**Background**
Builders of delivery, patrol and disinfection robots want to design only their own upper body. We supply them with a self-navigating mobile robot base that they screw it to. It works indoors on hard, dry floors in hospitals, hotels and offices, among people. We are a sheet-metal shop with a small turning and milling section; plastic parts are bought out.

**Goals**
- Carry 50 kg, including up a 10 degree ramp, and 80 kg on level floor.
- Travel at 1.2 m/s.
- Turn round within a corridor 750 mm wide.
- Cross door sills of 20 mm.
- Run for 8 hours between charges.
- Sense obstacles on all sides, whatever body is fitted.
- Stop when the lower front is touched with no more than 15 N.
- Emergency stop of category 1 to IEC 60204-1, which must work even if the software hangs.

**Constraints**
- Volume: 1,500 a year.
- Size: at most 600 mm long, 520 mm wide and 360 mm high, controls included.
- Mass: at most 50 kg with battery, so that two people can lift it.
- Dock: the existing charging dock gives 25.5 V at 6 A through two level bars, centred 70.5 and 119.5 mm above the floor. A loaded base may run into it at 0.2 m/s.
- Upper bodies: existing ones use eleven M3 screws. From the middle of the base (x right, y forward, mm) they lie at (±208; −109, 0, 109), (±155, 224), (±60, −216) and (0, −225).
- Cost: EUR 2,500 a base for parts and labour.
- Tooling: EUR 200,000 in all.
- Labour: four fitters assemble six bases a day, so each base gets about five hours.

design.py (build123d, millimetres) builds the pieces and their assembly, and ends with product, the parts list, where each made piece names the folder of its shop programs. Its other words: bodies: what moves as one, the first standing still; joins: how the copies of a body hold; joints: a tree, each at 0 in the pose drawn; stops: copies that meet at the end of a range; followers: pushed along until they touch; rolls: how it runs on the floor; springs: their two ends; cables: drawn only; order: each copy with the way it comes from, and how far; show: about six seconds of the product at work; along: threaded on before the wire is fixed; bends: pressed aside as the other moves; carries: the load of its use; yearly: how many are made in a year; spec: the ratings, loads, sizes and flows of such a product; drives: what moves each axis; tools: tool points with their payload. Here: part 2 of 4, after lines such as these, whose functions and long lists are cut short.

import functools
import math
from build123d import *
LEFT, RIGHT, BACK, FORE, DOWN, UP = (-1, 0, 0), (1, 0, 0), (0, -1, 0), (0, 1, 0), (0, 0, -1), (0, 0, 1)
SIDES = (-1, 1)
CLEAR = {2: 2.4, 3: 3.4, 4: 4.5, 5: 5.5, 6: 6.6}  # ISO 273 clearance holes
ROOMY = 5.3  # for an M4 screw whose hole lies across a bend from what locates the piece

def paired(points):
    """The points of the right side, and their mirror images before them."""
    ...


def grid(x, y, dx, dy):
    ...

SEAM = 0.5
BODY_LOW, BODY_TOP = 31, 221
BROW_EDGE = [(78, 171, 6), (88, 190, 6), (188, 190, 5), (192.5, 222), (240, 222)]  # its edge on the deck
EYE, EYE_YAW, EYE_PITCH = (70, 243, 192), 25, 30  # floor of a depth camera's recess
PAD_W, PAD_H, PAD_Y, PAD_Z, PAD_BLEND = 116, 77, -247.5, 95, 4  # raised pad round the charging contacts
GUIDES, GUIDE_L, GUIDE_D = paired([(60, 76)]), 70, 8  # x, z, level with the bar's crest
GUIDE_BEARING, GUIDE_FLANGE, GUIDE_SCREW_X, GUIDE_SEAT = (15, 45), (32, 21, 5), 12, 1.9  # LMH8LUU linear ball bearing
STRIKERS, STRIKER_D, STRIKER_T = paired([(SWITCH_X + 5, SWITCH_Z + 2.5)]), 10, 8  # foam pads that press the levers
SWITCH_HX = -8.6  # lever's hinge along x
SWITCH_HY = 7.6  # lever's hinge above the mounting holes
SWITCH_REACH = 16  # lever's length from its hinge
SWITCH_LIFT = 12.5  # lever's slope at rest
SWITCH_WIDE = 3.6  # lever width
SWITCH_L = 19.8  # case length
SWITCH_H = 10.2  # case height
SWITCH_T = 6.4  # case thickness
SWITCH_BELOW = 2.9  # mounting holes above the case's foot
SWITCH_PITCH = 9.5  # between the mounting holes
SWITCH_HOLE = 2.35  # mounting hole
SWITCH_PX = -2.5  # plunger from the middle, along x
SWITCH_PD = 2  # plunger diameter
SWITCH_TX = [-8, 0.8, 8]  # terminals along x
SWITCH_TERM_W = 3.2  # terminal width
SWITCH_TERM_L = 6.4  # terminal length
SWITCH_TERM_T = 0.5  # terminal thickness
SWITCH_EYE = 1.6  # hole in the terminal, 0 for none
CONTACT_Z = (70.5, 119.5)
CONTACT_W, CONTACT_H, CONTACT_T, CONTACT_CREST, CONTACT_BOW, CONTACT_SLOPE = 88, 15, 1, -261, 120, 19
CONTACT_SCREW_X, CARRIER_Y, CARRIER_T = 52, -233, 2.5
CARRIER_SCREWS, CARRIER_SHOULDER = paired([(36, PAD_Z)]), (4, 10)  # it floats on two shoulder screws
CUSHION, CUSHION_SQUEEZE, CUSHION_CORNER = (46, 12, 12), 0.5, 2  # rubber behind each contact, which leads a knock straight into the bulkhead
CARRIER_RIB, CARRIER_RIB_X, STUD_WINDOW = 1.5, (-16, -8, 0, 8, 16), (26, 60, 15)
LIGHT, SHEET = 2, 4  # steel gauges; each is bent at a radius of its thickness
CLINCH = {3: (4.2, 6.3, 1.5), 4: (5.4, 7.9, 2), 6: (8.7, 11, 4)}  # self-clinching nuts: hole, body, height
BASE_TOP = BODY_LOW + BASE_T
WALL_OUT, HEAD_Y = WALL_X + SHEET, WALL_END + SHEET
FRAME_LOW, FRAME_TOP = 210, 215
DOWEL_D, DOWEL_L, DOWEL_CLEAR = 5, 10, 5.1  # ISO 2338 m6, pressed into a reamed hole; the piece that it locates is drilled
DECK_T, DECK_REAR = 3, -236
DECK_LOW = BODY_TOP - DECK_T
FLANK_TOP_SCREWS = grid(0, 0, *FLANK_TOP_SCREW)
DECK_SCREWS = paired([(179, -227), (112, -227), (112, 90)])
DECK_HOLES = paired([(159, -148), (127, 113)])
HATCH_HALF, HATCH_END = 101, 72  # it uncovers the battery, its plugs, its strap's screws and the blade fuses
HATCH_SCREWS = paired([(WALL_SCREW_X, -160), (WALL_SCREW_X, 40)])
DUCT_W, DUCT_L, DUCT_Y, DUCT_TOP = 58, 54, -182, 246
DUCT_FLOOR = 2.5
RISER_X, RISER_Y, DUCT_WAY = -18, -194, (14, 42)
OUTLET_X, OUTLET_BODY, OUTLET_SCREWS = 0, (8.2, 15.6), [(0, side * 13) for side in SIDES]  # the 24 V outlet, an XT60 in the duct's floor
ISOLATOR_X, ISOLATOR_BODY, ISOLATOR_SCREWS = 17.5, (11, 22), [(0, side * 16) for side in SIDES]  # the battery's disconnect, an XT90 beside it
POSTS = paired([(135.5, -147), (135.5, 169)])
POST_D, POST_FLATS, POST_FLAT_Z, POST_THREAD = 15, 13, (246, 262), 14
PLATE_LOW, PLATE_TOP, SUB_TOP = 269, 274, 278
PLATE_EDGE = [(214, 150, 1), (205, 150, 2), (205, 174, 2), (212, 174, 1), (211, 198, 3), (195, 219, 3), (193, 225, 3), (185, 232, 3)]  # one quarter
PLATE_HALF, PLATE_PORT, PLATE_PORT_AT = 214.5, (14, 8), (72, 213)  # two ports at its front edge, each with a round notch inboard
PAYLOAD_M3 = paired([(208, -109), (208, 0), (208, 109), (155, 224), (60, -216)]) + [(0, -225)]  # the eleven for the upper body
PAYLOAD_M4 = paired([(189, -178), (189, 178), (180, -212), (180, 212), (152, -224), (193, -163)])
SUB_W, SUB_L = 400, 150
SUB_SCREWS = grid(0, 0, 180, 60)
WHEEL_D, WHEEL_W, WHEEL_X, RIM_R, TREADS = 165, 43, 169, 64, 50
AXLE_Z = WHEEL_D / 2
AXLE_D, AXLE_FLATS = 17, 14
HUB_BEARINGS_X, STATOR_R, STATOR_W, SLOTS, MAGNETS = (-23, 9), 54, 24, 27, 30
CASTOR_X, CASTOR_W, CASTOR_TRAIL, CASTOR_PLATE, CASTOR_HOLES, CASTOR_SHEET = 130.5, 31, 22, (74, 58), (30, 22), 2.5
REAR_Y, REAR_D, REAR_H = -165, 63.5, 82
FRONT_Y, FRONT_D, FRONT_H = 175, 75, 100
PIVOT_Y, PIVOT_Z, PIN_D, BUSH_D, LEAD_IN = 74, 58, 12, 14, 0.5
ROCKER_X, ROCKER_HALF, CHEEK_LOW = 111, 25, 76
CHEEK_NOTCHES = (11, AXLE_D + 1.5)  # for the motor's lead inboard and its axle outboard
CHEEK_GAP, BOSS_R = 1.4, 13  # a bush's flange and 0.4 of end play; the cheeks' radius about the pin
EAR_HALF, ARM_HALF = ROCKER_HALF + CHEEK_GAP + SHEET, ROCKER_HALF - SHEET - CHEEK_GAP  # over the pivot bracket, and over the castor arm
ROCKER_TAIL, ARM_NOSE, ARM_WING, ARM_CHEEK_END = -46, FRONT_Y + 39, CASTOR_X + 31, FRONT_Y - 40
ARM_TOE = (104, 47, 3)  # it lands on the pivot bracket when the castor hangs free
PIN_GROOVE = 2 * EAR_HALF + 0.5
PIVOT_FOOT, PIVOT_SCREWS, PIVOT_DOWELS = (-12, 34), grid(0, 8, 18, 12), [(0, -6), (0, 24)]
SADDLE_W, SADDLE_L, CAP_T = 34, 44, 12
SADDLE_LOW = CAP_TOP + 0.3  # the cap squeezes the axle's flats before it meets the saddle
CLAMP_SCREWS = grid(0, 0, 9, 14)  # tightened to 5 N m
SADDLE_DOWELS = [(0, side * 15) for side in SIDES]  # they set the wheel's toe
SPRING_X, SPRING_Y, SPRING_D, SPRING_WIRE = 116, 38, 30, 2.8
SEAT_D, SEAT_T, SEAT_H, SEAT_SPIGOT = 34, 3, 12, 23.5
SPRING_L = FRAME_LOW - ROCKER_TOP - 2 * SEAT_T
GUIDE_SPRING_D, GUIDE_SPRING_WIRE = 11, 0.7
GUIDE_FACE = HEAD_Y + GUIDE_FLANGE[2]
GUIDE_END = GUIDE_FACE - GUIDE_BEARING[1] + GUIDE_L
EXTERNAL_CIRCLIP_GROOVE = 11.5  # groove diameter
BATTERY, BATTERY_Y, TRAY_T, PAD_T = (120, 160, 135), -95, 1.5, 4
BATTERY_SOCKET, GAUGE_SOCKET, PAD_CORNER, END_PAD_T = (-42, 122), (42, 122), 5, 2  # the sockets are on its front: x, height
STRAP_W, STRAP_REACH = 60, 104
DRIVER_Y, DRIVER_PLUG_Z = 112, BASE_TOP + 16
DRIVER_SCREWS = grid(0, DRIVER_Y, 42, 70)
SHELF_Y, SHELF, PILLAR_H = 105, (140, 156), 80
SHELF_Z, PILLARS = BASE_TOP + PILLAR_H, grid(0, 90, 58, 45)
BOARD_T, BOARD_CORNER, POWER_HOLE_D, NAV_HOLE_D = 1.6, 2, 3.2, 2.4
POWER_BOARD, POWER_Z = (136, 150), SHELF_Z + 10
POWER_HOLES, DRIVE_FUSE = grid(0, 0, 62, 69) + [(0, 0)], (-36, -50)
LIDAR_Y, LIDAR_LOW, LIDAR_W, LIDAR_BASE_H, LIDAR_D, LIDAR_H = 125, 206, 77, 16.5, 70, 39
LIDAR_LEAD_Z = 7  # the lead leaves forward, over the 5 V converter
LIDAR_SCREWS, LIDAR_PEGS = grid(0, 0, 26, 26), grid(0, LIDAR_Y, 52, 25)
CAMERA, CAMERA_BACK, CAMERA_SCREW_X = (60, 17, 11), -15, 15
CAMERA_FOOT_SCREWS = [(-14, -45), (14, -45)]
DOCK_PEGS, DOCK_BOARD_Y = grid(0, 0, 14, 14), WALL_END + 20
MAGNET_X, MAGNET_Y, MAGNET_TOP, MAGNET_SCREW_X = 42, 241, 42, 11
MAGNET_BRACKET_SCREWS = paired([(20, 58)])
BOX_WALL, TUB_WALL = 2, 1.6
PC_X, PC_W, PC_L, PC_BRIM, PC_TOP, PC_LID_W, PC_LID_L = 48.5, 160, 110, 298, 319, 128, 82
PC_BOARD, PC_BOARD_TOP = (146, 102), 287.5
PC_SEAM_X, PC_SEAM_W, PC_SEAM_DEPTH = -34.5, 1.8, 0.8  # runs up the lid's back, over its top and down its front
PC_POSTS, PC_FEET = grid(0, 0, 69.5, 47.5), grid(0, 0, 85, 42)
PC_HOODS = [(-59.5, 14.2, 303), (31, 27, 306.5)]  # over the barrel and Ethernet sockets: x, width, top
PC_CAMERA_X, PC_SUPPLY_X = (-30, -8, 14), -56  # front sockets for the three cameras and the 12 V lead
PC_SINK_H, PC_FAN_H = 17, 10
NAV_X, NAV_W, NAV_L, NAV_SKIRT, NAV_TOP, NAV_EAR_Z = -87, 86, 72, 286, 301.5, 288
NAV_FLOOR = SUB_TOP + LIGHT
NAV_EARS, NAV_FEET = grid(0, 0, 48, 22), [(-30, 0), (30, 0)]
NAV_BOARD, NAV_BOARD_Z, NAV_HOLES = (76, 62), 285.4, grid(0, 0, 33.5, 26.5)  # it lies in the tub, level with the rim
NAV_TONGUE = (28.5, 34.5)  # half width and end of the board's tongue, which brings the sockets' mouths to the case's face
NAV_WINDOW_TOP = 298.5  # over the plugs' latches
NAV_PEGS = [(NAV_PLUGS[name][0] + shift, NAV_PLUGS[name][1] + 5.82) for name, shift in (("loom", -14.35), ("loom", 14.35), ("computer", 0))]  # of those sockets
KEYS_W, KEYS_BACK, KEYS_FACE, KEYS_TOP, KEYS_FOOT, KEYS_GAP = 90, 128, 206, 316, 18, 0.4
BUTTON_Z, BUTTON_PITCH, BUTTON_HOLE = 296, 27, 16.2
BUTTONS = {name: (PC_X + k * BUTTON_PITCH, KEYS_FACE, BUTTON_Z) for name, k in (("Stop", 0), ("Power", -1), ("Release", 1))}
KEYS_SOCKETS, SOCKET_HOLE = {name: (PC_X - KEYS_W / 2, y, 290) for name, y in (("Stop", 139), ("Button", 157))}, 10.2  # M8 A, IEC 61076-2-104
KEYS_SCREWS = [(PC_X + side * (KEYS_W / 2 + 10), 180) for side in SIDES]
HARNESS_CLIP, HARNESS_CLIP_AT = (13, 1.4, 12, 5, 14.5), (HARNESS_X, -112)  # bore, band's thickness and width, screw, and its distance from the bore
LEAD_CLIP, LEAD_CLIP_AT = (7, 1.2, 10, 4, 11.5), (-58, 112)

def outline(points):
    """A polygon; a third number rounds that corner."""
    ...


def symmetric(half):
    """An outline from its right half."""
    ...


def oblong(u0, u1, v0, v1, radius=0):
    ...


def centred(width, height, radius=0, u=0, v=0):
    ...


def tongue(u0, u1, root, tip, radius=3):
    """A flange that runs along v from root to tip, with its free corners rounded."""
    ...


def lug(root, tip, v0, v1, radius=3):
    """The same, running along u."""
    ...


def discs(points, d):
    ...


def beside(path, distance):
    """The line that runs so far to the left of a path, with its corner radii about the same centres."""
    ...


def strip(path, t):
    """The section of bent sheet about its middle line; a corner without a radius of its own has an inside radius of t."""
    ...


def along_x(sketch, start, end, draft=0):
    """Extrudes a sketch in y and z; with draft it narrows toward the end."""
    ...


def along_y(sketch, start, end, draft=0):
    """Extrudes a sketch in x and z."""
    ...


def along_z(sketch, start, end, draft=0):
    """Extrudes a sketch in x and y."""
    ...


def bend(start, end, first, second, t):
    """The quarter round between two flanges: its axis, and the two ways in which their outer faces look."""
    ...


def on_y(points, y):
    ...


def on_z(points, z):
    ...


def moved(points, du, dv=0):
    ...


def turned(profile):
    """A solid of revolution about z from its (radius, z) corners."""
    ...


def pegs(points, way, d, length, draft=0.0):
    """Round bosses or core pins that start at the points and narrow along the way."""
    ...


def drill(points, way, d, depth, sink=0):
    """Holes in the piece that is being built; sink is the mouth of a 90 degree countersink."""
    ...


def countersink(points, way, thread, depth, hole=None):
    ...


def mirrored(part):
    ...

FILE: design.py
def make_battery_pad(length=BATTERY[1] - 20, squeezed=PAD_T):
    """EPDM foam, which the strap squeezes by a third."""
    with BuildPart() as pad:
        with BuildSketch():
            RectangleRounded(STRAP_W - 10, length, PAD_CORNER)
        extrude(amount=1.5 * squeezed)
    return pad.part


def make_battery_end_pad():
    """Keeps the strap's legs from chafing the pack's sleeve when the robot brakes."""
    return make_battery_pad(BATTERY[2] - 25, END_PAD_T)


def make_board_shelf():
    """Stands on four pillars over the motor driver, 3 clear of each wall."""
    with BuildPart() as shelf:
        with BuildSketch(Plane.XY.offset(SHELF_Z)):
            add(centred(*SHELF, 4, v=SHELF_Y))
            add(discs(PILLARS, CLEAR[4]), mode=Mode.SUBTRACT)
        extrude(amount=LIGHT)
        drill(on_z(moved(POWER_HOLES, 0, SHELF_Y), SHELF_Z), UP, 4.2, LIGHT)  # for clinch standoffs
    return shelf.part


def make_lidar_plate():
    with BuildPart() as plate:
        with BuildSketch(Plane.XY.offset(LIDAR_LOW - LIGHT)):
            add(centred(122, 72, 6, v=LIDAR_Y))
            add(discs(moved(LIDAR_SCREWS, 0, LIDAR_Y), CLEAR[3]), mode=Mode.SUBTRACT)
        extrude(amount=LIGHT)
        drill(on_z(LIDAR_PEGS, LIDAR_LOW), DOWN, 4.2, LIGHT)  # for clinch standoffs
    return plate.part


def make_camera_bracket():
    """Hangs a depth camera from the top frame, looking up by its pitch; the origin is the floor of the recess."""
    sin, cos = math.sin(math.radians(EYE_PITCH)), math.cos(math.radians(EYE_PITCH))
    back, top = CAMERA_BACK - LIGHT / 2, FRAME_LOW - EYE[2] - LIGHT / 2
    slant = [(back * cos - s * sin, back * sin + s * cos) for s in (-8, (top - back * sin) / cos)]
    with BuildPart() as bracket:
        add(along_x(strip([*slant, (CAMERA_FOOT_SCREWS[0][1] - 7, top)], LIGHT), -22, 22))
        drill(on_z(CAMERA_FOOT_SCREWS, top + LIGHT / 2), DOWN, CLINCH[3][0], LIGHT)
        drill([(side * CAMERA_SCREW_X, CAMERA_BACK * cos, CAMERA_BACK * sin) for side in SIDES], (0, -cos, -sin), CLEAR[3], LIGHT)
    return bracket.part


def magnet_screws():
    return paired([(MAGNET_X + side * MAGNET_SCREW_X, MAGNET_Y) for side in SIDES])


def make_magnet_bracket():
    """Aluminium, so that it doesn't screen the floor strips' field."""
    y, z = HEAD_Y + LIGHT / 2, MAGNET_TOP + LIGHT / 2
    with BuildPart() as bracket:
        add(along_x(strip([(y, 64), (y, z), (MAGNET_Y + 7, z)], LIGHT), -60, 60))
        fillet(bracket.edges().filter_by(Axis.Y).group_by(Axis.Z)[-1] + bracket.edges().filter_by(Axis.Z).group_by(Axis.Y)[-1], 3)
        drill(on_y(MAGNET_BRACKET_SCREWS, HEAD_Y), FORE, CLEAR[4], LIGHT)
        drill(on_z(magnet_screws(), MAGNET_TOP), UP, CLEAR[3], LIGHT)
    return bracket.part


# ---------------------------------------------------------------- suspension

def bush_seat(x, way):
    """H7, reamed in line with its fellow; x is the cheek's face that has the lead-in."""
    drill([(x, PIVOT_Y, PIVOT_Z)], way, BUSH_D, SHEET, BUSH_D + 2 * LEAD_IN)


def make_right_rocker():
    """Carries a hub motor behind the pin. The cheeks run on to the tail; their notches open downward, so that the motor goes in with its lead and plug on."""
    inner, outer, z, low = ROCKER_X - ROCKER_HALF, ROCKER_X + ROCKER_HALF, FRONT_H - SHEET, PIVOT_Z - BOSS_R
    x0, x1 = inner + 2 * SHEET, outer - 2 * SHEET

    def cheek(notch):
        half = notch / 2
        return outline([(ROCKER_TAIL, z), (ROCKER_TAIL, CHEEK_LOW, 4), (-half, CHEEK_LOW, 2), (-half, AXLE_Z), (half, AXLE_Z), (half, 72, 4), (PIVOT_Y - 8, low, 20),
                        (PIVOT_Y + BOSS_R, low, BOSS_R), (PIVOT_Y + BOSS_R, 72, 10), (PIVOT_Y, z - 2), (PIVOT_Y, z)]) - discs([(0, AXLE_Z)], notch)

    with BuildPart() as rocker:
        with BuildSketch(Plane.XY.offset(FRONT_H)):
            add(oblong(x0, x1, ROCKER_TAIL, PIVOT_Y))
        extrude(amount=SHEET)
        add([bend((x0, ROCKER_TAIL, z), (x0, PIVOT_Y, z), UP, LEFT, SHEET), bend((x1, ROCKER_TAIL, z), (x1, PIVOT_Y, z), UP, RIGHT, SHEET)])
        add([along_x(cheek(notch), x, x + SHEET) for notch, x in zip(CHEEK_NOTCHES, (inner, outer - SHEET))])
        bush_seat(inner, RIGHT)
        bush_seat(outer, LEFT)
        drill(on_z(moved(SADDLE_DOWELS, ROCKER_X), FRONT_H), UP, DOWEL_CLEAR, SHEET)
        drill(on_z(moved(CLAMP_SCREWS, ROCKER_X), FRONT_H), UP, CLEAR[6], SHEET)
        drill([(SPRING_X, SPRING_Y, FRONT_H)], UP, 4, SHEET)
    return rocker.part


def make_left_rocker():
    return mirrored(make_right_rocker())


def front_castor_screws():
    return grid(CASTOR_X, FRONT_Y, *reversed(CASTOR_HOLES))


def arm_keel(top):
    """The outline of the castor arm's cheeks, from their top edge back round the pin to the toe."""
    return [(PIVOT_Y, top), (PIVOT_Y, FRONT_H - SHEET - 2), (PIVOT_Y - BOSS_R, 72, 10), (PIVOT_Y - BOSS_R, PIVOT_Z - BOSS_R, BOSS_R), ARM_TOE]


def make_right_castor_arm():
    """Carries a front castor ahead of the pin. Its cheek lies inside the rocker's, and runs on to the nose above the castor's sweep."""
    inner, z = ROCKER_X - ARM_HALF, FRONT_H - SHEET
    x0, x1 = inner + 2 * SHEET, ROCKER_X + ROCKER_HALF
    with BuildPart() as arm:
        with BuildSketch(Plane.XY.offset(FRONT_H)):
            add(outline([(x0, PIVOT_Y), (x1, PIVOT_Y, 2), (x1, ARM_TOE[0], 20), (ARM_WING, ARM_CHEEK_END, 12), (ARM_WING, ARM_NOSE, 9), (x0, ARM_NOSE)]))
        extrude(amount=SHEET)
        add(bend((x0, PIVOT_Y, z), (x0, ARM_NOSE, z), UP, LEFT, SHEET))
        add(along_x(outline([*arm_keel(z), (ARM_CHEEK_END, 78, 20), (ARM_NOSE, 78, 4), (ARM_NOSE, z)]), inner, inner + SHEET))
        bush_seat(inner, RIGHT)
        bush_seat(inner + SHEET, LEFT)
        drill(on_z(front_castor_screws(), FRONT_H), UP, CLEAR[6], SHEET)
    return arm.part


def make_arm_cheek():
    """The castor arm's second cheek, which lies too near the first to be bent; a 4 mm MIG fillet joins it under the top plate."""
    with BuildPart() as cheek:
        with BuildSketch(Plane.YZ.offset(-SHEET / 2)):
            add(outline([*arm_keel(FRONT_H), (ARM_CHEEK_END, 90, 6), (ARM_CHEEK_END, FRONT_H)]))
        extrude(amount=SHEET)
        bush_seat(-SHEET / 2, RIGHT)
        bush_seat(SHEET / 2, LEFT)
    return cheek.part


def make_left_castor_arm():
    return mirrored(make_right_castor_arm())


def make_pivot_bracket():
    x, rise = EAR_HALF - SHEET / 2, PIVOT_Z - BASE_TOP
    with BuildPart() as bracket:
        add(along_y(strip([(-x, rise + 20), (-x, SHEET / 2), (x, SHEET / 2), (x, rise + 20)], SHEET), *PIVOT_FOOT))
        add(along_x(tongue(*PIVOT_FOOT, 0, rise + 12, 10), -40, 40), mode=Mode.INTERSECT)
        for side in SIDES:
            drill([(side * EAR_HALF, 0, rise)], (-side, 0, 0), PIN_D, SHEET, PIN_D + 2 * LEAD_IN)  # H7, reamed in line
        drill(on_z(PIVOT_DOWELS, 0), UP, DOWEL_CLEAR, SHEET)
        drill(on_z(PIVOT_SCREWS, 0), UP, 4, SHEET)
    return bracket.part


PIN_R, PIN_L, PIN_HEAD_D, PIN_HEAD_H = PIN_D / 2 - 0.015, PIN_GROOVE + 3, 16, 2  # f7


def make_pivot_pin():
    """z = 0 is under its head; the groove takes a DIN 471 circlip."""
    with BuildPart() as pin:
        with BuildSketch(Plane.XZ):
            add(outline([(0, -PIN_HEAD_H), (PIN_HEAD_D / 2 - 0.5, -PIN_HEAD_H), (PIN_HEAD_D / 2, 0.5 - PIN_HEAD_H), (PIN_HEAD_D / 2, 0), (PIN_R, 0),
                         (PIN_R, PIN_GROOVE), (EXTERNAL_CIRCLIP_GROOVE / 2, PIN_GROOVE), (EXTERNAL_CIRCLIP_GROOVE / 2, PIN_GROOVE + 1.1), (PIN_R, PIN_GROOVE + 1.1), (PIN_R, PIN_L - 0.8), (PIN_R - 0.8, PIN_L), (0, PIN_L)]))
        revolve(axis=Axis.Z)
    return pin.part


SADDLE_H, SADDLE_SLOT_W, SADDLE_SLOT_H = FRONT_H - SADDLE_LOW, AXLE_D + 0.1, AXLE_FLATS - 0.3


def make_axle_saddle():
    with BuildPart() as saddle:
        with BuildSketch():
            Rectangle(SADDLE_W, SADDLE_L)
        extrude(amount=SADDLE_H)
        with BuildSketch():
            Rectangle(SADDLE_W, SADDLE_SLOT_W)
        extrude(amount=SADDLE_SLOT_H, mode=Mode.SUBTRACT)
        chamfer([e for e in saddle.edges().filter_by(Axis.X).group_by(Axis.Z)[0] if abs(e.center().Y) < SADDLE_SLOT_W], 0.5)
        drill(on_z(CLAMP_SCREWS, 0), UP, CLEAR[6], SADDLE_H)
        drill(on_z(SADDLE_DOWELS, 0), UP, DOWEL_D, SADDLE_H)
    return saddle.part


def make_axle_cap():
    with BuildPart() as cap:
        with BuildSketch():
            RectangleRounded(SADDLE_W, SADDLE_L + 2, 3)
        extrude(amount=-CAP_T)
        drill(on_z(CLAMP_SCREWS, 0), DOWN, 6, CAP_T)
    return cap.part


def make_spring_seat():
    with BuildPart() as seat:
        with BuildSketch(Plane.XZ):
            add(outline([(CLEAR[4] / 2, 0), (SEAT_D / 2, 0), (SEAT_D / 2, SEAT_T), (SEAT_SPIGOT / 2, SEAT_T), (SEAT_SPIGOT / 2, SEAT_H - 4), (SEAT_SPIGOT / 2 - 2, SEAT_H), (CLEAR[4] / 2, SEAT_H)]))
        revolve(axis=Axis.Z)
    return seat.part


def tube(outer, inner, length, start=0):
    return turned([(inner / 2, start), (outer / 2, start), (outer / 2, start + length), (inner / 2, start + length)])


def make_rocker_spring():
    return tube(SPRING_D, SPRING_D - 2 * SPRING_WIRE, SPRING_L)


def make_bumper_spring():
    return tube(GUIDE_SPRING_D, GUIDE_SPRING_D - 2 * GUIDE_SPRING_WIRE, GUIDE_END - GUIDE_FACE)


# ---------------------------------------------------------------- deck, posts and payload plate

def deck_outline():
    """Follows the inside of the covers' rims and the front cover's edge."""
    brow = [(0, BROW_EDGE[0][1]), *BROW_EDGE]
    front = beside(brow, -SEAM)[1:-1]
    return symmetric([(181, DECK_REAR, 2), (211.5, -199.5, 2), (213, -192), (215, -190), (239, 0, 1490), (215, 190), (213, 192), (211.5, 199.5, 2), (front[-1][0], 222.5), *front[-2::-1]])


def make_deck():
    half = LIDAR_W / 2 + 1
    with BuildPart() as deck:
        with BuildSketch(Plane.XY.offset(DECK_LOW)):
            add(deck_outline())
            add(oblong(-HATCH_HALF - SEAM, HATCH_HALF + SEAM, -300, HATCH_END + SEAM, 6), mode=Mode.SUBTRACT)
            add([centred(2 * half, 2 * half, 15, v=LIDAR_Y), discs(POSTS, POST_D + 5), discs(DECK_HOLES, 3.5)], mode=Mode.SUBTRACT)
        extrude(amount=DECK_T)
        countersink(on_z(DECK_SCREWS + FLANK_TOP_SCREWS, BODY_TOP), DOWN, 4, DECK_T, 5)
    return deck.part


def riser_opening():
    """Wider than the duct's, so that the leads rub on plastic only."""
    return centred(DUCT_WAY[0] + 3, DUCT_WAY[1] + 3, 7.5, RISER_X, DUCT_Y)


def socket_openings(y):
    return [centred(width + 0.8, length + 0.8, 1, x, y) for x, (width, length) in ((OUTLET_X, OUTLET_BODY), (ISOLATOR_X, ISOLATOR_BODY))]


def socket_screws():
    """They go through duct and hatch into the nuts of the outlet and the disconnect."""
    return moved(OUTLET_SCREWS, OUTLET_X, DUCT_Y) + moved(ISOLATOR_SCREWS, ISOLATOR_X, DUCT_Y)


def make_hatch():
    with BuildPart() as hatch:
        with BuildSketch(Plane.XY.offset(DECK_LOW)):
            add(tongue(-HATCH_HALF, HATCH_HALF, DECK_REAR, HATCH_END, 5.5))
            add([riser_opening(), *socket_openings(DUCT_Y)], mode=Mode.SUBTRACT)
        extrude(amount=DECK_T)
        countersink(on_z(HATCH_SCREWS, BODY_TOP), DOWN, 4, DECK_T, 5)
        drill(on_z(socket_screws(), BODY_TOP), DOWN, CLEAR[3], DECK_T)
    return hatch.part


def make_duct():
    height = DUCT_TOP - BODY_TOP
    with BuildPart() as duct:
        add(along_z(centred(DUCT_W + 0.4, DUCT_L + 0.4, 8), 0, height, 1))
        fillet(duct.edges().group_by(Axis.Z)[-1], 1.4)
        add(along_z(centred(DUCT_W - 4.6, DUCT_L - 4.6, 5.5), height, DUCT_FLOOR, 1), mode=Mode.SUBTRACT)
        add([along_z(opening, DUCT_FLOOR, 0, 1) for opening in (centred(*DUCT_WAY, 6, RISER_X), *socket_openings(0))], mode=Mode.SUBTRACT)
        drill(on_z(moved(socket_screws(), 0, -DUCT_Y), 0), UP, CLEAR[3], DUCT_FLOOR)
    return duct.part


POST_H, POST_BORE = PLATE_LOW - FRAME_TOP, POST_THREAD + 4


def make_post():
    r = POST_D / 2
    with BuildPart() as post:
        with BuildSketch(Plane.XZ):
            half = [(0, POST_BORE + 1.5), (2.5, POST_BORE), (2.5, POST_THREAD), (3, POST_THREAD), (3, 0), (r - 0.5, 0), (r, 0.5)]  # M6
            add(outline(half + [(x, POST_H - z) for x, z in reversed(half)]))
        revolve(axis=Axis.Z)
        for side in SIDES:  # spanner flats
            add(along_y(oblong(side * POST_FLATS / 2, side * POST_D, *[z - FRAME_TOP for z in POST_FLAT_Z]), -r, r), mode=Mode.SUBTRACT)
    return post.part


def clip_screw(clip, place):
    return place[0] + clip[4], place[1]


def make_payload_plate():
    t = PLATE_TOP - PLATE_LOW
    with BuildPart() as plate:
        with BuildSketch(Plane.XY.offset(PLATE_LOW)):
            add(symmetric([*[(x, -y, r) for x, y, r in reversed(PLATE_EDGE)], (PLATE_HALF, -100), (PLATE_HALF, 100), *PLATE_EDGE]))
            add(oblong(-62, 62, -208, -162, 12), mode=Mode.SUBTRACT)
            add([centred(*PLATE_PORT, 1, *place) for place in paired([PLATE_PORT_AT])], mode=Mode.SUBTRACT)
            add([centred(PLATE_PORT[0], 4, 2, *place) for place in paired(moved([PLATE_PORT_AT], -4))], mode=Mode.SUBTRACT)
            add([discs(paired([(175, -84)]), 9), discs(paired([(171, -142), (180, -153)]), 8)], mode=Mode.SUBTRACT)
        extrude(amount=t)
        countersink(on_z(POSTS, PLATE_TOP), DOWN, 6, t)
        drill(on_z(PAYLOAD_M3, PLATE_TOP), DOWN, 3, t)
        drill(on_z(PAYLOAD_M4 + SUB_SCREWS + KEYS_SCREWS, PLATE_TOP), DOWN, 4, t)
        for clip, place in ((HARNESS_CLIP, HARNESS_CLIP_AT), (LEAD_CLIP, LEAD_CLIP_AT)):
            drill(on_z([clip_screw(clip, place)], PLATE_TOP), DOWN, clip[3], t)
    return plate.part


def make_sub_plate():
    t = SUB_TOP - PLATE_TOP
    with BuildPart() as plate:
        with BuildSketch(Plane.XY.offset(PLATE_TOP)):
            RectangleRounded(SUB_W, SUB_L, 10)
        extrude(amount=t)
        countersink(on_z(SUB_SCREWS, SUB_TOP), DOWN, 4, t)
        drill(on_z(moved(PC_FEET, PC_X) + moved(NAV_FEET, NAV_X) + paired([(150, y) for y in (-50, 0, 50)]), SUB_TOP), DOWN, 3, t)
    return plate.part

def make_button_box():
    """One blank: a top, four walls and two feet. The plate closes it below."""
    t, half, z, low = LIGHT, KEYS_W / 2, KEYS_TOP - 2 * LIGHT, PLATE_TOP + 2 * LIGHT
    x, y, length = half - 2 * t, (KEYS_BACK + KEYS_FACE) / 2, (KEYS_FACE - KEYS_BACK) / 2
    flat, side_half = length - 2 * t, length - t - KEYS_GAP
    end = symmetric([(x, z), (x, z - 1), (half, z - 1), (half, PLATE_TOP + KEYS_GAP)])
    flank = symmetric([(flat, z), (flat, z - 1), (side_half, z - 1), (side_half, low)])
    with BuildPart() as box:
        with BuildSketch(Plane.XY.offset(KEYS_TOP - t)):
            add(centred(2 * x, 2 * flat, u=PC_X, v=y))
        extrude(amount=t)
        for side in SIDES:
            add(bend((PC_X - x, y + side * flat, z), (PC_X + x, y + side * flat, z), UP, (0, side, 0), t))
            add(along_y(end.moved(Pos(PC_X, 0)), y + side * (length - t), y + side * length))
            add(bend((PC_X + side * x, y - flat, z), (PC_X + side * x, y + flat, z), UP, (side, 0, 0), t))
            add(along_x(flank.moved(Pos(y, 0)), PC_X + side * (half - t), PC_X + side * half))
            root = PC_X + side * (half + t)
            add(bend((root, y - side_half, low), (root, y + side_half, low), (-side, 0, 0), DOWN, t))
            add(along_z(lug(root, PC_X + side * (half + KEYS_FOOT), y - side_half, y + side_half, 4), PLATE_TOP, PLATE_TOP + t))
        drill(BUTTONS.values(), BACK, BUTTON_HOLE, t)
        drill(KEYS_SOCKETS.values(), RIGHT, SOCKET_HOLE, t)
        drill(on_z(KEYS_SCREWS, PLATE_TOP), UP, ROOMY, t)
    return box.part


# ---------------------------------------------------------------- charging contacts

def contact_path():
    """The middle line of a contact, seen from above."""
    x, foot, slope = (CONTACT_W - CONTACT_T) / 2, CARRIER_Y - CONTACT_T / 2, math.radians(CONTACT_SLOPE)
    apex = CONTACT_CREST + CONTACT_T / 2 - CONTACT_BOW * (1 / math.cos(slope) - 1)
    half = [(x, apex + x * math.tan(slope), 2), (x, foot, 2), (CONTACT_SCREW_X + 6, foot)]
    return [(-p[0], *p[1:]) for p in reversed(half)] + [(0, apex, CONTACT_BOW)] + half


def make_contact():
    with BuildPart() as contact:
        with BuildSketch():
            add(strip(contact_path(), CONTACT_T))
        extrude(amount=CONTACT_H / 2, both=True)
        drill(paired([(CONTACT_SCREW_X, CARRIER_Y, 0)]), BACK, 3, CONTACT_T)  # for clinch studs
    return contact.part


def carrier_bar(z, inset):
    """One of the two bars that back the contacts."""
    bow = beside(contact_path(), CONTACT_T / 2 + 0.1 + inset)[2:5]
    with BuildPart() as bar:
        add(along_y(centred(CONTACT_W - 2.2 - 2 * inset, CONTACT_H + 3.4 - 2 * inset, v=z), CARRIER_Y + CARRIER_T, CONTACT_CREST, 1))
        add(along_z(outline([(-60, -220), (*bow[0][:2],), bow[1], (*bow[2][:2],), (60, -220)]), z - 20, z + 20), mode=Mode.INTERSECT)
    return bar.part


def contact_screws():
    return paired([(CONTACT_SCREW_X, z) for z in CONTACT_Z])


def carrier_hollow(z):
    """The inside of a bar, between its ribs. The short ribs stand on the cushion; the two long ones locate it."""
    seat, back = -HEAD_Y - CUSHION[2] + CUSHION_SQUEEZE, CARRIER_Y + CARRIER_T
    ribs = [(x, seat) for x in CARRIER_RIB_X] + paired([(CUSHION[0] / 2 + 2, back)])
    with BuildPart() as hollow:
        add(carrier_bar(z, 2))
        add([along_y(centred(CARRIER_RIB, 2 * CONTACT_H, u=x, v=z), edge, CONTACT_CREST, -0.5) for x, edge in ribs], mode=Mode.SUBTRACT)
    return hollow.part


def make_contact_carrier():
    d, length = CARRIER_SHOULDER
    with BuildPart() as carrier:
        add(along_y(centred(122, 72, 3, v=PAD_Z), CARRIER_Y + CARRIER_T, CARRIER_Y, 1))
        add([carrier_bar(z, 0) for z in CONTACT_Z])
        add([carrier_hollow(z) for z in CONTACT_Z], mode=Mode.SUBTRACT)
        add(pegs(on_y(CARRIER_SCREWS, CARRIER_Y), BACK, 9, HEAD_Y + length + CARRIER_Y, 1))
        drill(on_y(CARRIER_SCREWS, -HEAD_Y), BACK, d + 0.4, length)
        drill(on_y(contact_screws(), CARRIER_Y), FORE, CLEAR[3], CARRIER_T)
    return carrier.part


def make_contact_cushion():
    """Self-adhesive rubber of 50 Shore A, 125 N/mm."""
    with BuildPart() as cushion:
        with BuildSketch():
            RectangleRounded(*CUSHION[:2], CUSHION_CORNER)
        extrude(amount=CUSHION[2])
    return cushion.part


# ---------------------------------------------------------------- computer and controller cases

PC_FLOOR, PC_BOARD_LOW = SUB_TOP + 2.5, PC_BOARD_TOP - BOARD_T


def computer_base_notches():
    """The opening for the sockets, its deeper end for the card slot, and the notches for the 12 V lead and the cameras' plugs."""
    rear = -PC_L / 2
    return [along_z(oblong(-69, 69.5, rear - 2, rear + 4), PC_BRIM + 1, PC_BOARD_TOP - 0.5, 1), along_z(oblong(40, 69.5, rear - 2, rear + 4), PC_BRIM + 1, PC_BOARD_TOP - 4, 1),
            along_z(centred(12, 6, u=PC_SUPPLY_X, v=-rear - 1), PC_BRIM + 1, PC_BOARD_TOP + 1, 1),
            along_z(oblong(PC_CAMERA_X[0] - 10, PC_CAMERA_X[-1] + 10, -rear - 4, -rear + 2), PC_BRIM + 1, PC_BOARD_TOP - 1.5, 1)]


def make_computer_base():
    with BuildPart() as base:
        add(along_z(centred(PC_W, PC_L, 5), SUB_TOP, PC_BRIM, 0.6))
        for x, y in PC_FEET:
            add(along_z(centred(14, 14, 3, x - math.copysign(2, x), y), SUB_TOP, SUB_TOP + 3, 1))
        add(along_z(centred(PC_W - 4.6, PC_L - 4.6, 2.7), PC_BRIM, PC_FLOOR, 0.6), mode=Mode.SUBTRACT)
        add(pegs(on_z(PC_POSTS, PC_FLOOR), UP, 6.4, PC_BOARD_LOW - PC_FLOOR, 1))
        add(computer_base_notches(), mode=Mode.SUBTRACT)
        drill(on_z(PC_POSTS, PC_BOARD_LOW), DOWN, 2.3, 9)
        countersink(on_z(PC_FEET, SUB_TOP + 3), DOWN, 3, 3)
    return base.part


def computer_hood(inset):
    """The lid as one solid, so far under its outer face."""
    low = PC_BRIM - BOX_WALL
    with BuildPart() as hood:
        add(along_z(centred(PC_LID_W - 2 * inset, PC_LID_L - 2 * inset, 4 - inset), low, PC_TOP - inset, 1))
        fillet(hood.edges().group_by(Axis.Z)[-1], 2.5 - inset)
        for x, width, top in PC_HOODS:
            add(along_z(oblong(x - width / 2 + inset, x + width / 2 - inset, 3 - PC_L / 2 - 2 * inset, -PC_LID_L / 2 + 6), low, top - inset, 1))
    return hood.part


def computer_vents():
    grille = [centred(3, 3, u=-12 + 5 * i, v=-15 + 5 * j) for i in range(7) for j in range(7)]
    slots = [centred(2, 60, u=32 + 4.5 * i) for i in range(6)]
    return [along_z(vent, PC_TOP - BOX_WALL, PC_TOP) for vent in grille + slots]


def make_computer_lid():
    low = PC_BRIM - BOX_WALL
    with BuildPart() as lid:
        add(along_z(centred(PC_W - 5.4, PC_L - 5.4, 2.3), low, PC_BRIM, 1))
        add(computer_hood(0))
        add(computer_hood(BOX_WALL), mode=Mode.SUBTRACT)
        add([along_z(centred(PC_SEAM_W, 2.2, u=PC_SEAM_X, v=side * PC_LID_L / 2), PC_TOP + 1, PC_BRIM, 0.6) for side in SIDES], mode=Mode.SUBTRACT)
        add(along_z(centred(PC_SEAM_W - 0.2, PC_LID_L, u=PC_SEAM_X), PC_TOP, PC_TOP - PC_SEAM_DEPTH, 1), mode=Mode.SUBTRACT)
        add(pegs(on_z(PC_POSTS, low), DOWN, 6.4, low - PC_BOARD_TOP, 1))
        add(computer_vents(), mode=Mode.SUBTRACT)
        drill(on_z(PC_POSTS, PC_BRIM), DOWN, 3.2, 12)
    return lid.part


def controller_hood(inset):
    with BuildPart() as hood:
        add(along_z(centred(NAV_W - 2 * inset, NAV_L - 2 * inset, 5 - inset), NAV_SKIRT, NAV_TOP - inset, 1))
        fillet(hood.edges().group_by(Axis.Z)[-1], 2.6 - inset)
    return hood.part


def controller_window():
    """A notch in the front skirt; the plugs go in from outside, with the lid on."""
    return along_z(centred(2 * NAV_TONGUE[0] + 3.4, 8, v=NAV_L / 2), NAV_SKIRT - 1, NAV_WINDOW_TOP, 1)


def controller_vents():
    return [along_z(centred(10, 4, 1, x, y), NAV_TOP - BOX_WALL, NAV_TOP) for x, y in grid(0, 0, 22, 20)]


def controller_ear(x, y):
    return centred(14, 10, 3, x - math.copysign(2, x), y)


def make_controller_lid():
    with BuildPart() as lid:
        add(controller_hood(0))
        for x, y in NAV_EARS:
            add(along_z(controller_ear(x, y), NAV_EAR_Z, NAV_EAR_Z + 2.5, 1))
        add(controller_hood(BOX_WALL), mode=Mode.SUBTRACT)
        for x, side, width in paired([(20.5, -1, 10), (34, 1, 6)]):  # fingers that locate it on the tub
            add(along_z(centred(width, BOX_WALL, u=x, v=side * (NAV_L - BOX_WALL) / 2), NAV_SKIRT, NAV_FLOOR + 0.3, 1))
        add(along_z(centred(5, BOX_WALL, v=(BOX_WALL - NAV_L) / 2), NAV_SKIRT, NAV_SKIRT - 2, 1))  # the tab in the middle of its back
        add([controller_window(), *controller_vents()], mode=Mode.SUBTRACT)
        add(along_z(centred(24, 11, 5.5), NAV_TOP, NAV_TOP - 0.4), mode=Mode.SUBTRACT)  # label recess
        countersink(on_z(NAV_EARS, NAV_EAR_Z + 2.5), DOWN, 3, 2.5)
    return lid.part


def controller_tub(inset):
    with BuildPart() as tub:
        add(along_z(centred(NAV_W - 4.8 - 2 * inset, NAV_L - 4.8 - 2 * inset, 5.2 - inset), NAV_SKIRT + 1, NAV_FLOOR + inset, 1))
        fillet(tub.edges().group_by(Axis.Z)[0], 4 - inset)
    return tub.part


def controller_notch():
    """In the tub's rim, under the board's tongue."""
    return along_z(centred(2 * NAV_TONGUE[0] + 2, 8, v=NAV_L / 2 - 2), NAV_SKIRT + 1, NAV_BOARD_Z - 0.5, 1)


def make_controller_tub():
    with BuildPart() as tub:
        add(controller_tub(0))
        add([controller_tub(TUB_WALL), controller_notch()], mode=Mode.SUBTRACT)
        add(pegs(on_z(NAV_HOLES, NAV_FLOOR + TUB_WALL), UP, 5.2, NAV_BOARD_Z - NAV_FLOOR - TUB_WALL, 1))
        drill(on_z(NAV_HOLES, NAV_FLOOR), UP, 1.8, NAV_BOARD_Z - NAV_FLOOR)
        add(pegs(on_z(NAV_FEET, NAV_FLOOR + TUB_WALL), UP, 7, 0.9, 1))
        drill(on_z(NAV_FEET, NAV_FLOOR), UP, CLEAR[3], 3)
    return tub.part


def make_controller_tray():
    with BuildPart() as tray:
        with BuildSketch(Plane.XY.offset(SUB_TOP)):
            RectangleRounded(108, 62, 4)
            add(discs(NAV_FEET, CLEAR[3]), mode=Mode.SUBTRACT)
        extrude(amount=LIGHT)
        drill(on_z(NAV_EARS, SUB_TOP), UP, 4.2, LIGHT)  # for clinch standoffs
    return tray.part


def bare_board(size, holes, d):
    with BuildPart() as board:
        with BuildSketch():
            RectangleRounded(*size, BOARD_CORNER)
            add(discs(holes, d), mode=Mode.SUBTRACT)
        extrude(amount=BOARD_T)
    return board.part


def make_power_board():
    with BuildPart() as board:
        add(bare_board(POWER_BOARD, POWER_HOLES, POWER_HOLE_D))
        drill(on_z([DRIVE_FUSE], 0), UP, 2.4, BOARD_T)  # for the peg of the fuse holder
    return board.part


def make_controller_board():
    with BuildPart() as board:
        add(bare_board(NAV_BOARD, NAV_HOLES, NAV_HOLE_D))
        add(along_z(oblong(-NAV_TONGUE[0], NAV_TONGUE[0], NAV_BOARD[1] / 2, NAV_TONGUE[1]), 0, BOARD_T))
        drill(on_z(NAV_PEGS, 0), UP, 3, BOARD_T)
    return board.part


# ---------------------------------------------------------------- bought units

def ring_x(outer, inner, start, end):
    return along_x(discs([(0, 0)], 2 * outer) - discs([(0, 0)], 2 * inner) if inner else discs([(0, 0)], 2 * outer), start, end)


def about_x(profile):
    with BuildPart() as solid:
        with BuildSketch():
            add(outline(profile))
        revolve(axis=Axis.X)
    return solid.part


# 6.5 inch hub motor
AXLE_END, AXLE_SHOULDER = ROCKER_X - SADDLE_W / 2 - WHEEL_X, ROCKER_X + SADDLE_W / 2 - WHEEL_X
HUB_HALF = WHEEL_W / 2
BACK_IRON_IN, BACK_IRON_OUT = STATOR_R + 4, STATOR_R + 8


def make_hub_stator():
    """Hollow axle with two flats, spider, and a stack of insulated 0.5 mm electrical steel laminations, drawn as one"""
    with BuildPart() as stator:
        with BuildSketch(Plane.YZ):
            Circle(STATOR_R)
            with PolarLocations(STATOR_R - 7.5, SLOTS):
                Rectangle(11, 5.4, mode=Mode.SUBTRACT)
            with PolarLocations(STATOR_R - 1, SLOTS):
                Rectangle(3, 2, mode=Mode.SUBTRACT)
            Circle(35, mode=Mode.SUBTRACT)
        extrude(amount=STATOR_W / 2, both=True)
        add([ring_x(35, 0, -3, 3), ring_x(11, 0, HUB_BEARINGS_X[0] + 10, HUB_BEARINGS_X[1]), ring_x(AXLE_D / 2, 0, AXLE_END, HUB_BEARINGS_X[1] + 10)])
        for side in SIDES:
            add(along_x(oblong(-10, 10, side * AXLE_FLATS / 2, side * 10), AXLE_END, AXLE_SHOULDER), mode=Mode.SUBTRACT)
        add([ring_x(4, 0, AXLE_END, -4), *pegs([(-8, 0, 0)], UP, 7, 12)], mode=Mode.SUBTRACT)
    return stator.part


def make_hub_winding():
    with BuildPart() as winding:
        with BuildSketch(Plane.YZ):
            with PolarLocations(STATOR_R - 7.5, SLOTS):
                Rectangle(10.8, 5.2)
        extrude(amount=STATOR_W / 2 + 1, both=True)
        for side in SIDES:
            add(ring_x(STATOR_R - 1.5, STATOR_R - 13.5, side * (STATOR_W / 2 + 0.1), side * (STATOR_W / 2 + 4)))
    return winding.part


def make_hub_encoder():
    """Hall and encoder board on the stator's spider."""
    return ring_x(33, 13, 3, 4.6)


def make_hub_rotor():
    seat = HUB_BEARINGS_X[1]
    with BuildPart() as rotor:
        add(about_x([(HUB_HALF + 1, 0), (HUB_HALF + 1, 24), (HUB_HALF - 0.5, 50), (HUB_HALF - 0.5, RIM_R), (4 - HUB_HALF, RIM_R), (4 - HUB_HALF, BACK_IRON_OUT),
                     (HUB_HALF - 4, BACK_IRON_OUT), (HUB_HALF - 4, 26), (seat, 22), (seat, 17.5), (seat + 10, 17.5), (seat + 10, 15), (seat + 11, 15), (seat + 11, 0)]))
    return rotor.part


def make_hub_back_iron():
    """The steel ring, cast into the rotor, that closes the magnets' flux."""
    return ring_x(BACK_IRON_OUT, BACK_IRON_IN, 4 - HUB_HALF, HUB_HALF - 4)


def make_hub_magnets():
    with BuildPart() as magnets:
        add(ring_x(BACK_IRON_IN, STATOR_R + 0.6, -STATOR_W / 2, STATOR_W / 2))
        with BuildSketch(Plane.YZ):
            with PolarLocations(STATOR_R + 1.5, MAGNETS):
                Rectangle(4, 1.2)
        extrude(amount=STATOR_W, both=True, mode=Mode.SUBTRACT)
    return magnets.part


def make_hub_cover():
    seat = HUB_BEARINGS_X[0]
    with BuildPart() as cover:
        add(about_x([(seat - 1, 9), (seat - 1, 24), (0.5 - HUB_HALF, 50), (0.5 - HUB_HALF, RIM_R), (4 - HUB_HALF, RIM_R), (4 - HUB_HALF, 26), (seat + 10, 22), (seat + 10, 17.5),
                     (seat, 17.5), (seat, 15), (seat - 0.3, 15), (seat - 0.3, 9)]))
        with BuildSketch(Plane.YZ.offset(0.5 - HUB_HALF)):
            with PolarLocations(RIM_R - 4, 6):
                Circle(2.8)
        extrude(amount=-1.5)
    return cover.part


def make_hub_inner_ring():
    return ring_x(11.4, AXLE_D / 2, 0, 10)


def make_hub_outer_ring():
    return ring_x(17.5, 11.5, 0, 10)


def make_tyre():
    with BuildPart() as tyre:
        add(about_x([(-HUB_HALF, RIM_R), (HUB_HALF, RIM_R), (HUB_HALF, AXLE_Z, 2.5), (-HUB_HALF, AXLE_Z, 2.5)]))
        cuts = [along_z(oblong(side * 2, side * (HUB_HALF + 4), -1.3, 1.3, 1.3), AXLE_Z - 2.5, AXLE_Z + 1) for side in SIDES]
        add([cut.rotate(Axis.X, 360 * (k + 0.5) / TREADS) for k in range(TREADS) for cut in cuts], mode=Mode.SUBTRACT)
        with BuildSketch(Plane.YZ):  # cushion holes
            with PolarLocations(RIM_R + 9, TREADS):
                Circle(2.2)
        extrude(amount=WHEEL_W, both=True, mode=Mode.SUBTRACT)
    return tyre.part


def make_castor_plate():
    t = CASTOR_SHEET
    with BuildPart() as plate:
        with BuildSketch():
            RectangleRounded(*CASTOR_PLATE, 6)
            add(discs(grid(0, 0, *CASTOR_HOLES), CLEAR[6]), mode=Mode.SUBTRACT)
        extrude(amount=-t)
        add(turned([(0, -t), (18, -t), (22, -6.5), (5, -6.5), (5, -14.2), (7.5, -14.2), (5, -16.4), (0, -16.4)]))  # upper race and king pin
    return plate.part


def castor_fork(d, height):
    t, top, axle, half = CASTOR_SHEET, -11.5, (CASTOR_TRAIL, d / 2 - height), CASTOR_W / 2 + 1.5
    with BuildPart() as fork:
        add(along_y(centred(2 * (half + t), 2 * height, 6, v=top - height) - centred(2 * half, 2 * (height - t), 3.5, v=top - height), -d, d))
        with BuildSketch(Plane.YZ):
            with Locations(axle):
                Circle(10)
            add(oblong(-22, 22, top - 6, top))
            make_hull()
        extrude(amount=d, both=True, mode=Mode.INTERSECT)
        add(turned([(0, top), (24, top), (22, -6.6), (0, -6.6)]))  # lower race
        drill([(0, 0, 0)], DOWN, 10.2, 20)
        add(along_x(discs([axle], 8), -half, half))
        for side in SIDES:  # thread guards, bolt head and nut
            add(along_x(discs([axle], 0.62 * d), side * (half - 1), side * half))
            with BuildSketch(Plane((side * (half + t), *axle), FORE, (side, 0, 0))):
                RegularPolygon(6.5, 6, major_radius=False)
            extrude(amount=4.5)
    return fork.part


def castor_wheel(d):
    half = CASTOR_W / 2
    side = [(half + 0.3, 4.1), (half + 0.3, 8), (half - 3, 9), (half - 3, d / 2 - 10), (half, d / 2 - 9), (half, d / 2, 2)]
    return about_x(side + [(-p[0], *p[1:]) for p in reversed(side)])


def make_rear_fork():
    return castor_fork(REAR_D, REAR_H)


def make_front_fork():
    return castor_fork(FRONT_D, FRONT_H)


def make_rear_wheel():
    return castor_wheel(REAR_D)


def make_front_wheel():
    return castor_wheel(FRONT_D)


def make_lidar_case():
    with BuildPart() as case:
        with BuildSketch():
            RectangleRounded(LIDAR_W, LIDAR_W, 20)
        extrude(amount=LIDAR_BASE_H)
        chamfer(case.edges().group_by(Axis.Z)[-1], 1)
        add(turned([(0, LIDAR_BASE_H), (LIDAR_D / 2 + 0.5, LIDAR_BASE_H), (LIDAR_D / 2, LIDAR_H, 9), (0, LIDAR_H)]))
        add(turned([(0, 4.6), (31, 4.6), (31, LIDAR_H - 2, 5), (0, LIDAR_H - 2)]), mode=Mode.SUBTRACT)
        add(turned([(0, 4), (4, 4), (4, 18), (0, 18)]))  # the rotor's spindle
        add(pegs([(0, LIDAR_W / 2 - 1, LIDAR_LEAD_Z)], FORE, 7, 5))  # lead outlet
        drill([(0, 28, LIDAR_LEAD_Z)], FORE, 3.2, 16)
        drill(on_z(grid(0, 0, 28.5, 28.5), LIDAR_BASE_H), DOWN, 4.5, 3)  # wells of its cover's screws
        drill([(0, 0, LIDAR_H)], DOWN, 3, 0.4)  # dimple on its axis
        add(along_z(outline([(0, -25), (2, -21), (-2, -21)]), LIDAR_H, LIDAR_H - 0.4), mode=Mode.SUBTRACT)  # the tick of its zero bearing
        drill(on_z(LIDAR_SCREWS, 0), UP, 3, 4.5)
    return case.part


def make_lidar_rotor():
    with BuildPart() as rotor:
        add(turned([(4.05, 4.9), (16, 4.9), (16, 15), (28, 15), (28, 18.2), (0, 18.2), (0, 18.1), (4.05, 18.1)]))
        add(along_z(centred(34, 34, 4), 18.2, LIDAR_H - 4))
        add(pegs(paired([(8, 17, LIDAR_H - 12)]), FORE, 12, 6))  # sending and receiving lenses
    return rotor.part


def make_depth_camera():
    length, height, depth = CAMERA
    with BuildPart() as camera:
        with BuildSketch():
            RectangleRounded(length, height, 4)
        extrude(amount=depth)
        drill([(x, 0, depth) for x in (-20, -7, 7, 20)], DOWN, 7, 1)
        drill(paired([(CAMERA_SCREW_X, 0, 0)]), UP, 3, 5)
    return camera.part


def make_docking_camera():
    with BuildPart() as camera:
        add(bare_board((38, 38), DOCK_PEGS, 3.2))
        add([along_z(centred(16, 16, 2), BOARD_T, 9), tube(14, 6, 9, 9), along_z(centred(10, 5), 0, -5)])
    return camera.part


def make_magnet_sensor():
    with BuildPart() as sensor:
        with BuildSketch():
            RectangleRounded(32, 14, 2)
        extrude(amount=-10)
        drill(paired([(MAGNET_SCREW_X, 0, 0)]), DOWN, 3, 6)
    return sensor.part


def make_battery():
    with BuildPart() as pack:
        with BuildSketch():
            RectangleRounded(*BATTERY[:2], 5)
        extrude(amount=BATTERY[2])
        fillet(pack.edges().filter_by(Plane.XY), 3)
        add([along_y(centred(*size, 1.5, *place), BATTERY[1] / 2, BATTERY[1] / 2 + 8) for place, size in ((BATTERY_SOCKET, (16, 9)), (GAUGE_SOCKET, (10, 6)))])  # XT60 and CAN sockets
    return pack.part


def make_driver():
    with BuildPart() as driver:
        with BuildSketch():
            RectangleRounded(97, 150, 3)
            add(discs(moved(DRIVER_SCREWS, 0, -DRIVER_Y), CLEAR[4]), mode=Mode.SUBTRACT)
        extrude(amount=3)
        add(along_z(centred(97, 128, 2), 3, 31))
        add([along_z(centred(3, 110, u=x), 28, 31) for x in range(-36, 37, 8)], mode=Mode.SUBTRACT)
        add([along_y(centred(width, 13, u=x, v=DRIVER_PLUG_Z - BASE_TOP), side * 64, side * 72) for x, width, side in ((-24, 24, -1), (24, 24, -1), (-24, 18, 1), (10, 14, 1))])  # motor, supply and CAN sockets
    return driver.part


def make_computer_board():
    with BuildPart() as board:
        add(bare_board(PC_BOARD, PC_POSTS, 3.2))
        add([along_z(centred(w, l, u=x, v=y), BOARD_T, BOARD_T + 1.2) for x, y, w, l in ((3, 0, 21, 21), (-32, 12, 12, 15), (-32, -8, 12, 15), (40, 14, 13, 11))])
        add(along_z(centred(10, 6, u=PC_SUPPLY_X, v=PC_BOARD[1] / 2 - 3), BOARD_T, 8))  # 12 V socket
    return board.part


def make_computer_heat_sink():
    with BuildPart() as sink:
        add(along_z(centred(40, 40), 0, PC_SINK_H))
        add([along_z(centred(2.6, 40, u=4.2 * k), 3, PC_SINK_H) for k in range(-4, 5)], mode=Mode.SUBTRACT)
    return sink.part


def make_computer_fan():
    """Draws through the lid's grille and blows down into the sink; frame and impeller are one"""
    with BuildPart() as fan:
        with BuildSketch():
            RectangleRounded(40, 40, 3)
            Circle(19, mode=Mode.SUBTRACT)
            Circle(9)
            with PolarLocations(14, 7):
                Rectangle(11, 1.5)
        extrude(amount=PC_FAN_H)
    return fan.part


def make_computer_sockets():
    """From the left: barrel socket, reset key, HDMI, USB 2, USB 3, Ethernet, and the card slot under the clock cell; at the front, the cameras' USB-A sockets."""
    face = -PC_BOARD[1] / 2 - 1
    with BuildPart() as sockets:
        for x, width, height, depth, mouth in ((-60, 9, 10.5, 14, None), (-47.5, 7.5, 4.5, 4, None), (-34, 15, 5, 10, (13, 2.6)), (-17, 14, 6.4, 12, (12, 4.6)),
                                               (11, 16, 7, 14, (13, 5)), (30.5, 16.5, 12.5, 16, (12, 7.5)), (51, 20, 2, 14, (16, 1))):
            add(along_y(centred(width, height, u=x, v=height / 2), face, face + depth))
            if mouth:
                add(along_y(centred(*mouth, u=x, v=min(height / 2, 5)), face, face + depth - 3), mode=Mode.SUBTRACT)
                if 4 < mouth[1] < 6:
                    add(along_y(centred(mouth[0] - 2, 1.8, u=x, v=height / 2 + 0.8), face + 0.6, face + depth - 2))
        add([along_y(oblong(26.5, 34.5, 8, 10), face, face + 12), along_y(oblong(28.5, 32.5, 9, 11.2), face, face + 12)], mode=Mode.SUBTRACT)
        drill([(-60, face, 6)], FORE, 6.4, 9)
        add(pegs([(-60, face + 9, 6)], BACK, 2, 8) + pegs([(-47.5, face, 2.2)], BACK, 3, 1))
        add(pegs([(55, face + 11, 2)], UP, 20, 3.6))
        for x in PC_CAMERA_X:
            add(along_y(centred(14.5, 7, u=x, v=3.5), -face, -face - 14))
            add(along_y(centred(12.5, 5.1, u=x, v=3.5) - centred(11, 1.8, u=x, v=4.5), -face, -face - 9), mode=Mode.SUBTRACT)
    return sockets.part


def make_switch_case():
    top = SWITCH_H - SWITCH_BELOW
    with BuildPart() as case:
        with Locations((0, top - SWITCH_H / 2, SWITCH_T / 2)):
            Box(SWITCH_L, SWITCH_H, SWITCH_T)
        chamfer(case.edges().filter_by(Axis.Z), 0.4)
        with Locations((-SWITCH_PITCH / 2, 0, SWITCH_T / 2), (SWITCH_PITCH / 2, 0, SWITCH_T / 2)):
            Cylinder(SWITCH_HOLE / 2, SWITCH_T, mode=Mode.SUBTRACT)
        with Locations((SWITCH_PX, top - 1.4, SWITCH_T / 2)):
            Box(SWITCH_PD + 0.9, 2.8, SWITCH_PD + 0.1, mode=Mode.SUBTRACT)  # the plunger's guide
        with Locations((SWITCH_HX, SWITCH_HY, SWITCH_T / 2)):
            Cylinder(0.65, SWITCH_WIDE + 0.2, mode=Mode.SUBTRACT)  # groove for the lever's hinge
        with BuildSketch(Plane.XY.offset(SWITCH_T - 1.2)):
            with Locations((0, top - SWITCH_H / 2)):
                Rectangle(SWITCH_L, SWITCH_H)
                Rectangle(SWITCH_L - 0.4, SWITCH_H - 0.4, mode=Mode.SUBTRACT)
        extrude(amount=0.15, mode=Mode.SUBTRACT)  # joint of case and cover
    return case.part


def make_switch_lever():
    under = (SWITCH_PX - SWITCH_HX) * math.tan(math.radians(SWITCH_LIFT)) + SWITCH_HY  # the lever's height over the plunger
    foot = SWITCH_H - SWITCH_BELOW - 1
    with BuildPart() as lever:
        with Locations(Location((SWITCH_HX, SWITCH_HY, SWITCH_T / 2), (0, 0, SWITCH_LIFT))):
            Cylinder(0.6, SWITCH_WIDE)  # rolled end, the hinge
            with Locations((SWITCH_REACH / 2, 0, 0)):
                Box(SWITCH_REACH, 0.3, SWITCH_WIDE)
        with Locations(Location((SWITCH_PX, (under - 0.1 + foot) / 2, SWITCH_T / 2), (90, 0, 0))):
            Cylinder(SWITCH_PD / 2, under - 0.1 - foot)  # the plunger, which follows the lever
    return lever.part


def make_switch_terminals():
    with BuildPart() as tabs:
        with Locations(*[(x, -SWITCH_BELOW - SWITCH_TERM_L / 2, SWITCH_T / 2) for x in SWITCH_TX]):
            Box(SWITCH_TERM_T, SWITCH_TERM_L, SWITCH_TERM_W)
        if SWITCH_EYE:
            with Locations(*[Location((x, -SWITCH_BELOW - SWITCH_TERM_L + 2.2, SWITCH_T / 2), (0, 90, 0)) for x in SWITCH_TX]):
                Cylinder(SWITCH_EYE / 2, 2, mode=Mode.SUBTRACT)
    return tabs.part


def make_stop_body():
    with BuildPart() as body:
        add(turned([(0, -9.5), (8, -9.5), (8, 0), (10, 0), (10, 5, 1.2), (6.7, 5), (6.7, 0), (0, 0)]))
        add(along_z(centred(10.5, 10.5, 2), -9.5, -28))
        add([along_z(centred(2.8, 0.5, u=x, v=y), -28, -34) for x, y in grid(0, 0, 3, 3.5)])
    return body.part


def make_stop_head():
    return turned([(0, 4.2), (6.55, 4.2), (6.55, 13), (15, 13, 1.5), (15, 24, 7), (0, 24)])


def make_button_body():
    with BuildPart() as body:
        add(turned([(0, -26), (7, -26), (7, -15), (8, -15), (8, 0), (9, 0), (9, 1.2), (8.2, 2), (6.1, 2), (6.1, -3.1), (0, -3.1)]))
        add([along_z(centred(0.5, 2.8, u=x), -26, -33) for x in (-4, 0, 4)])
    return body.part


def make_button_cap():
    return turned([(0, -0.5), (6, -0.5), (6, 2.3, 0.25), (0, 2.3)])


def hexagon(flats, bore, start, end):
    with BuildPart() as nut:
        with BuildSketch(Plane.XY.offset(start)):
            RegularPolygon(flats / 2, 6, major_radius=False)
            if bore:
                Circle(bore / 2, mode=Mode.SUBTRACT)
        extrude(amount=end - start)
    return nut.part


def make_panel_nut():
    return hexagon(18, 16, -LIGHT - 3, -LIGHT)


def flanged_bush(bore, outer, length, flange):
    return turned([(bore / 2, 1), (flange / 2 - 0.6, 1), (flange / 2, 0.4), (flange / 2, 0), (outer / 2, 0), (outer / 2, 1.5 - length), (outer / 2 - 0.25, 1 - length), (bore / 2, 1 - length)])


def make_guide_bearing():
    """z = 0 is the back of its flange."""
    (d, length), (across, width, t) = GUIDE_BEARING, GUIDE_FLANGE
    with BuildPart() as bearing:
        with BuildSketch():
            Circle(across / 2)
            Rectangle(across, width, mode=Mode.INTERSECT)
        extrude(amount=t)
        add(turned([(0, 0), (d / 2, 0), (d / 2, t - length + LEAD_IN), (d / 2 - LEAD_IN, t - length), (0, t - length)]))
        drill([(0, 0, t)], DOWN, GUIDE_D, length)
        drill(paired([(GUIDE_SCREW_X, 0, t)]), DOWN, CLEAR[3], t)
        drill(paired([(GUIDE_SCREW_X, 0, t)]), DOWN, 6, t - GUIDE_SEAT)
    return bearing.part


def make_guide_screw():
    """A hexagon key reaches it from below, through the front castor's well, so that the bumper comes off with all covers on."""
    return shoulder_screw(GUIDE_D, GUIDE_L, 6, 11, 13, 5.5, 4)


def make_switch_pad():
    """Takes up the bumper's stroke after the switch has bottomed."""
    return turned([(0, 0), (STRIKER_D / 2, 0), (STRIKER_D / 2, STRIKER_T), (0, STRIKER_T)])
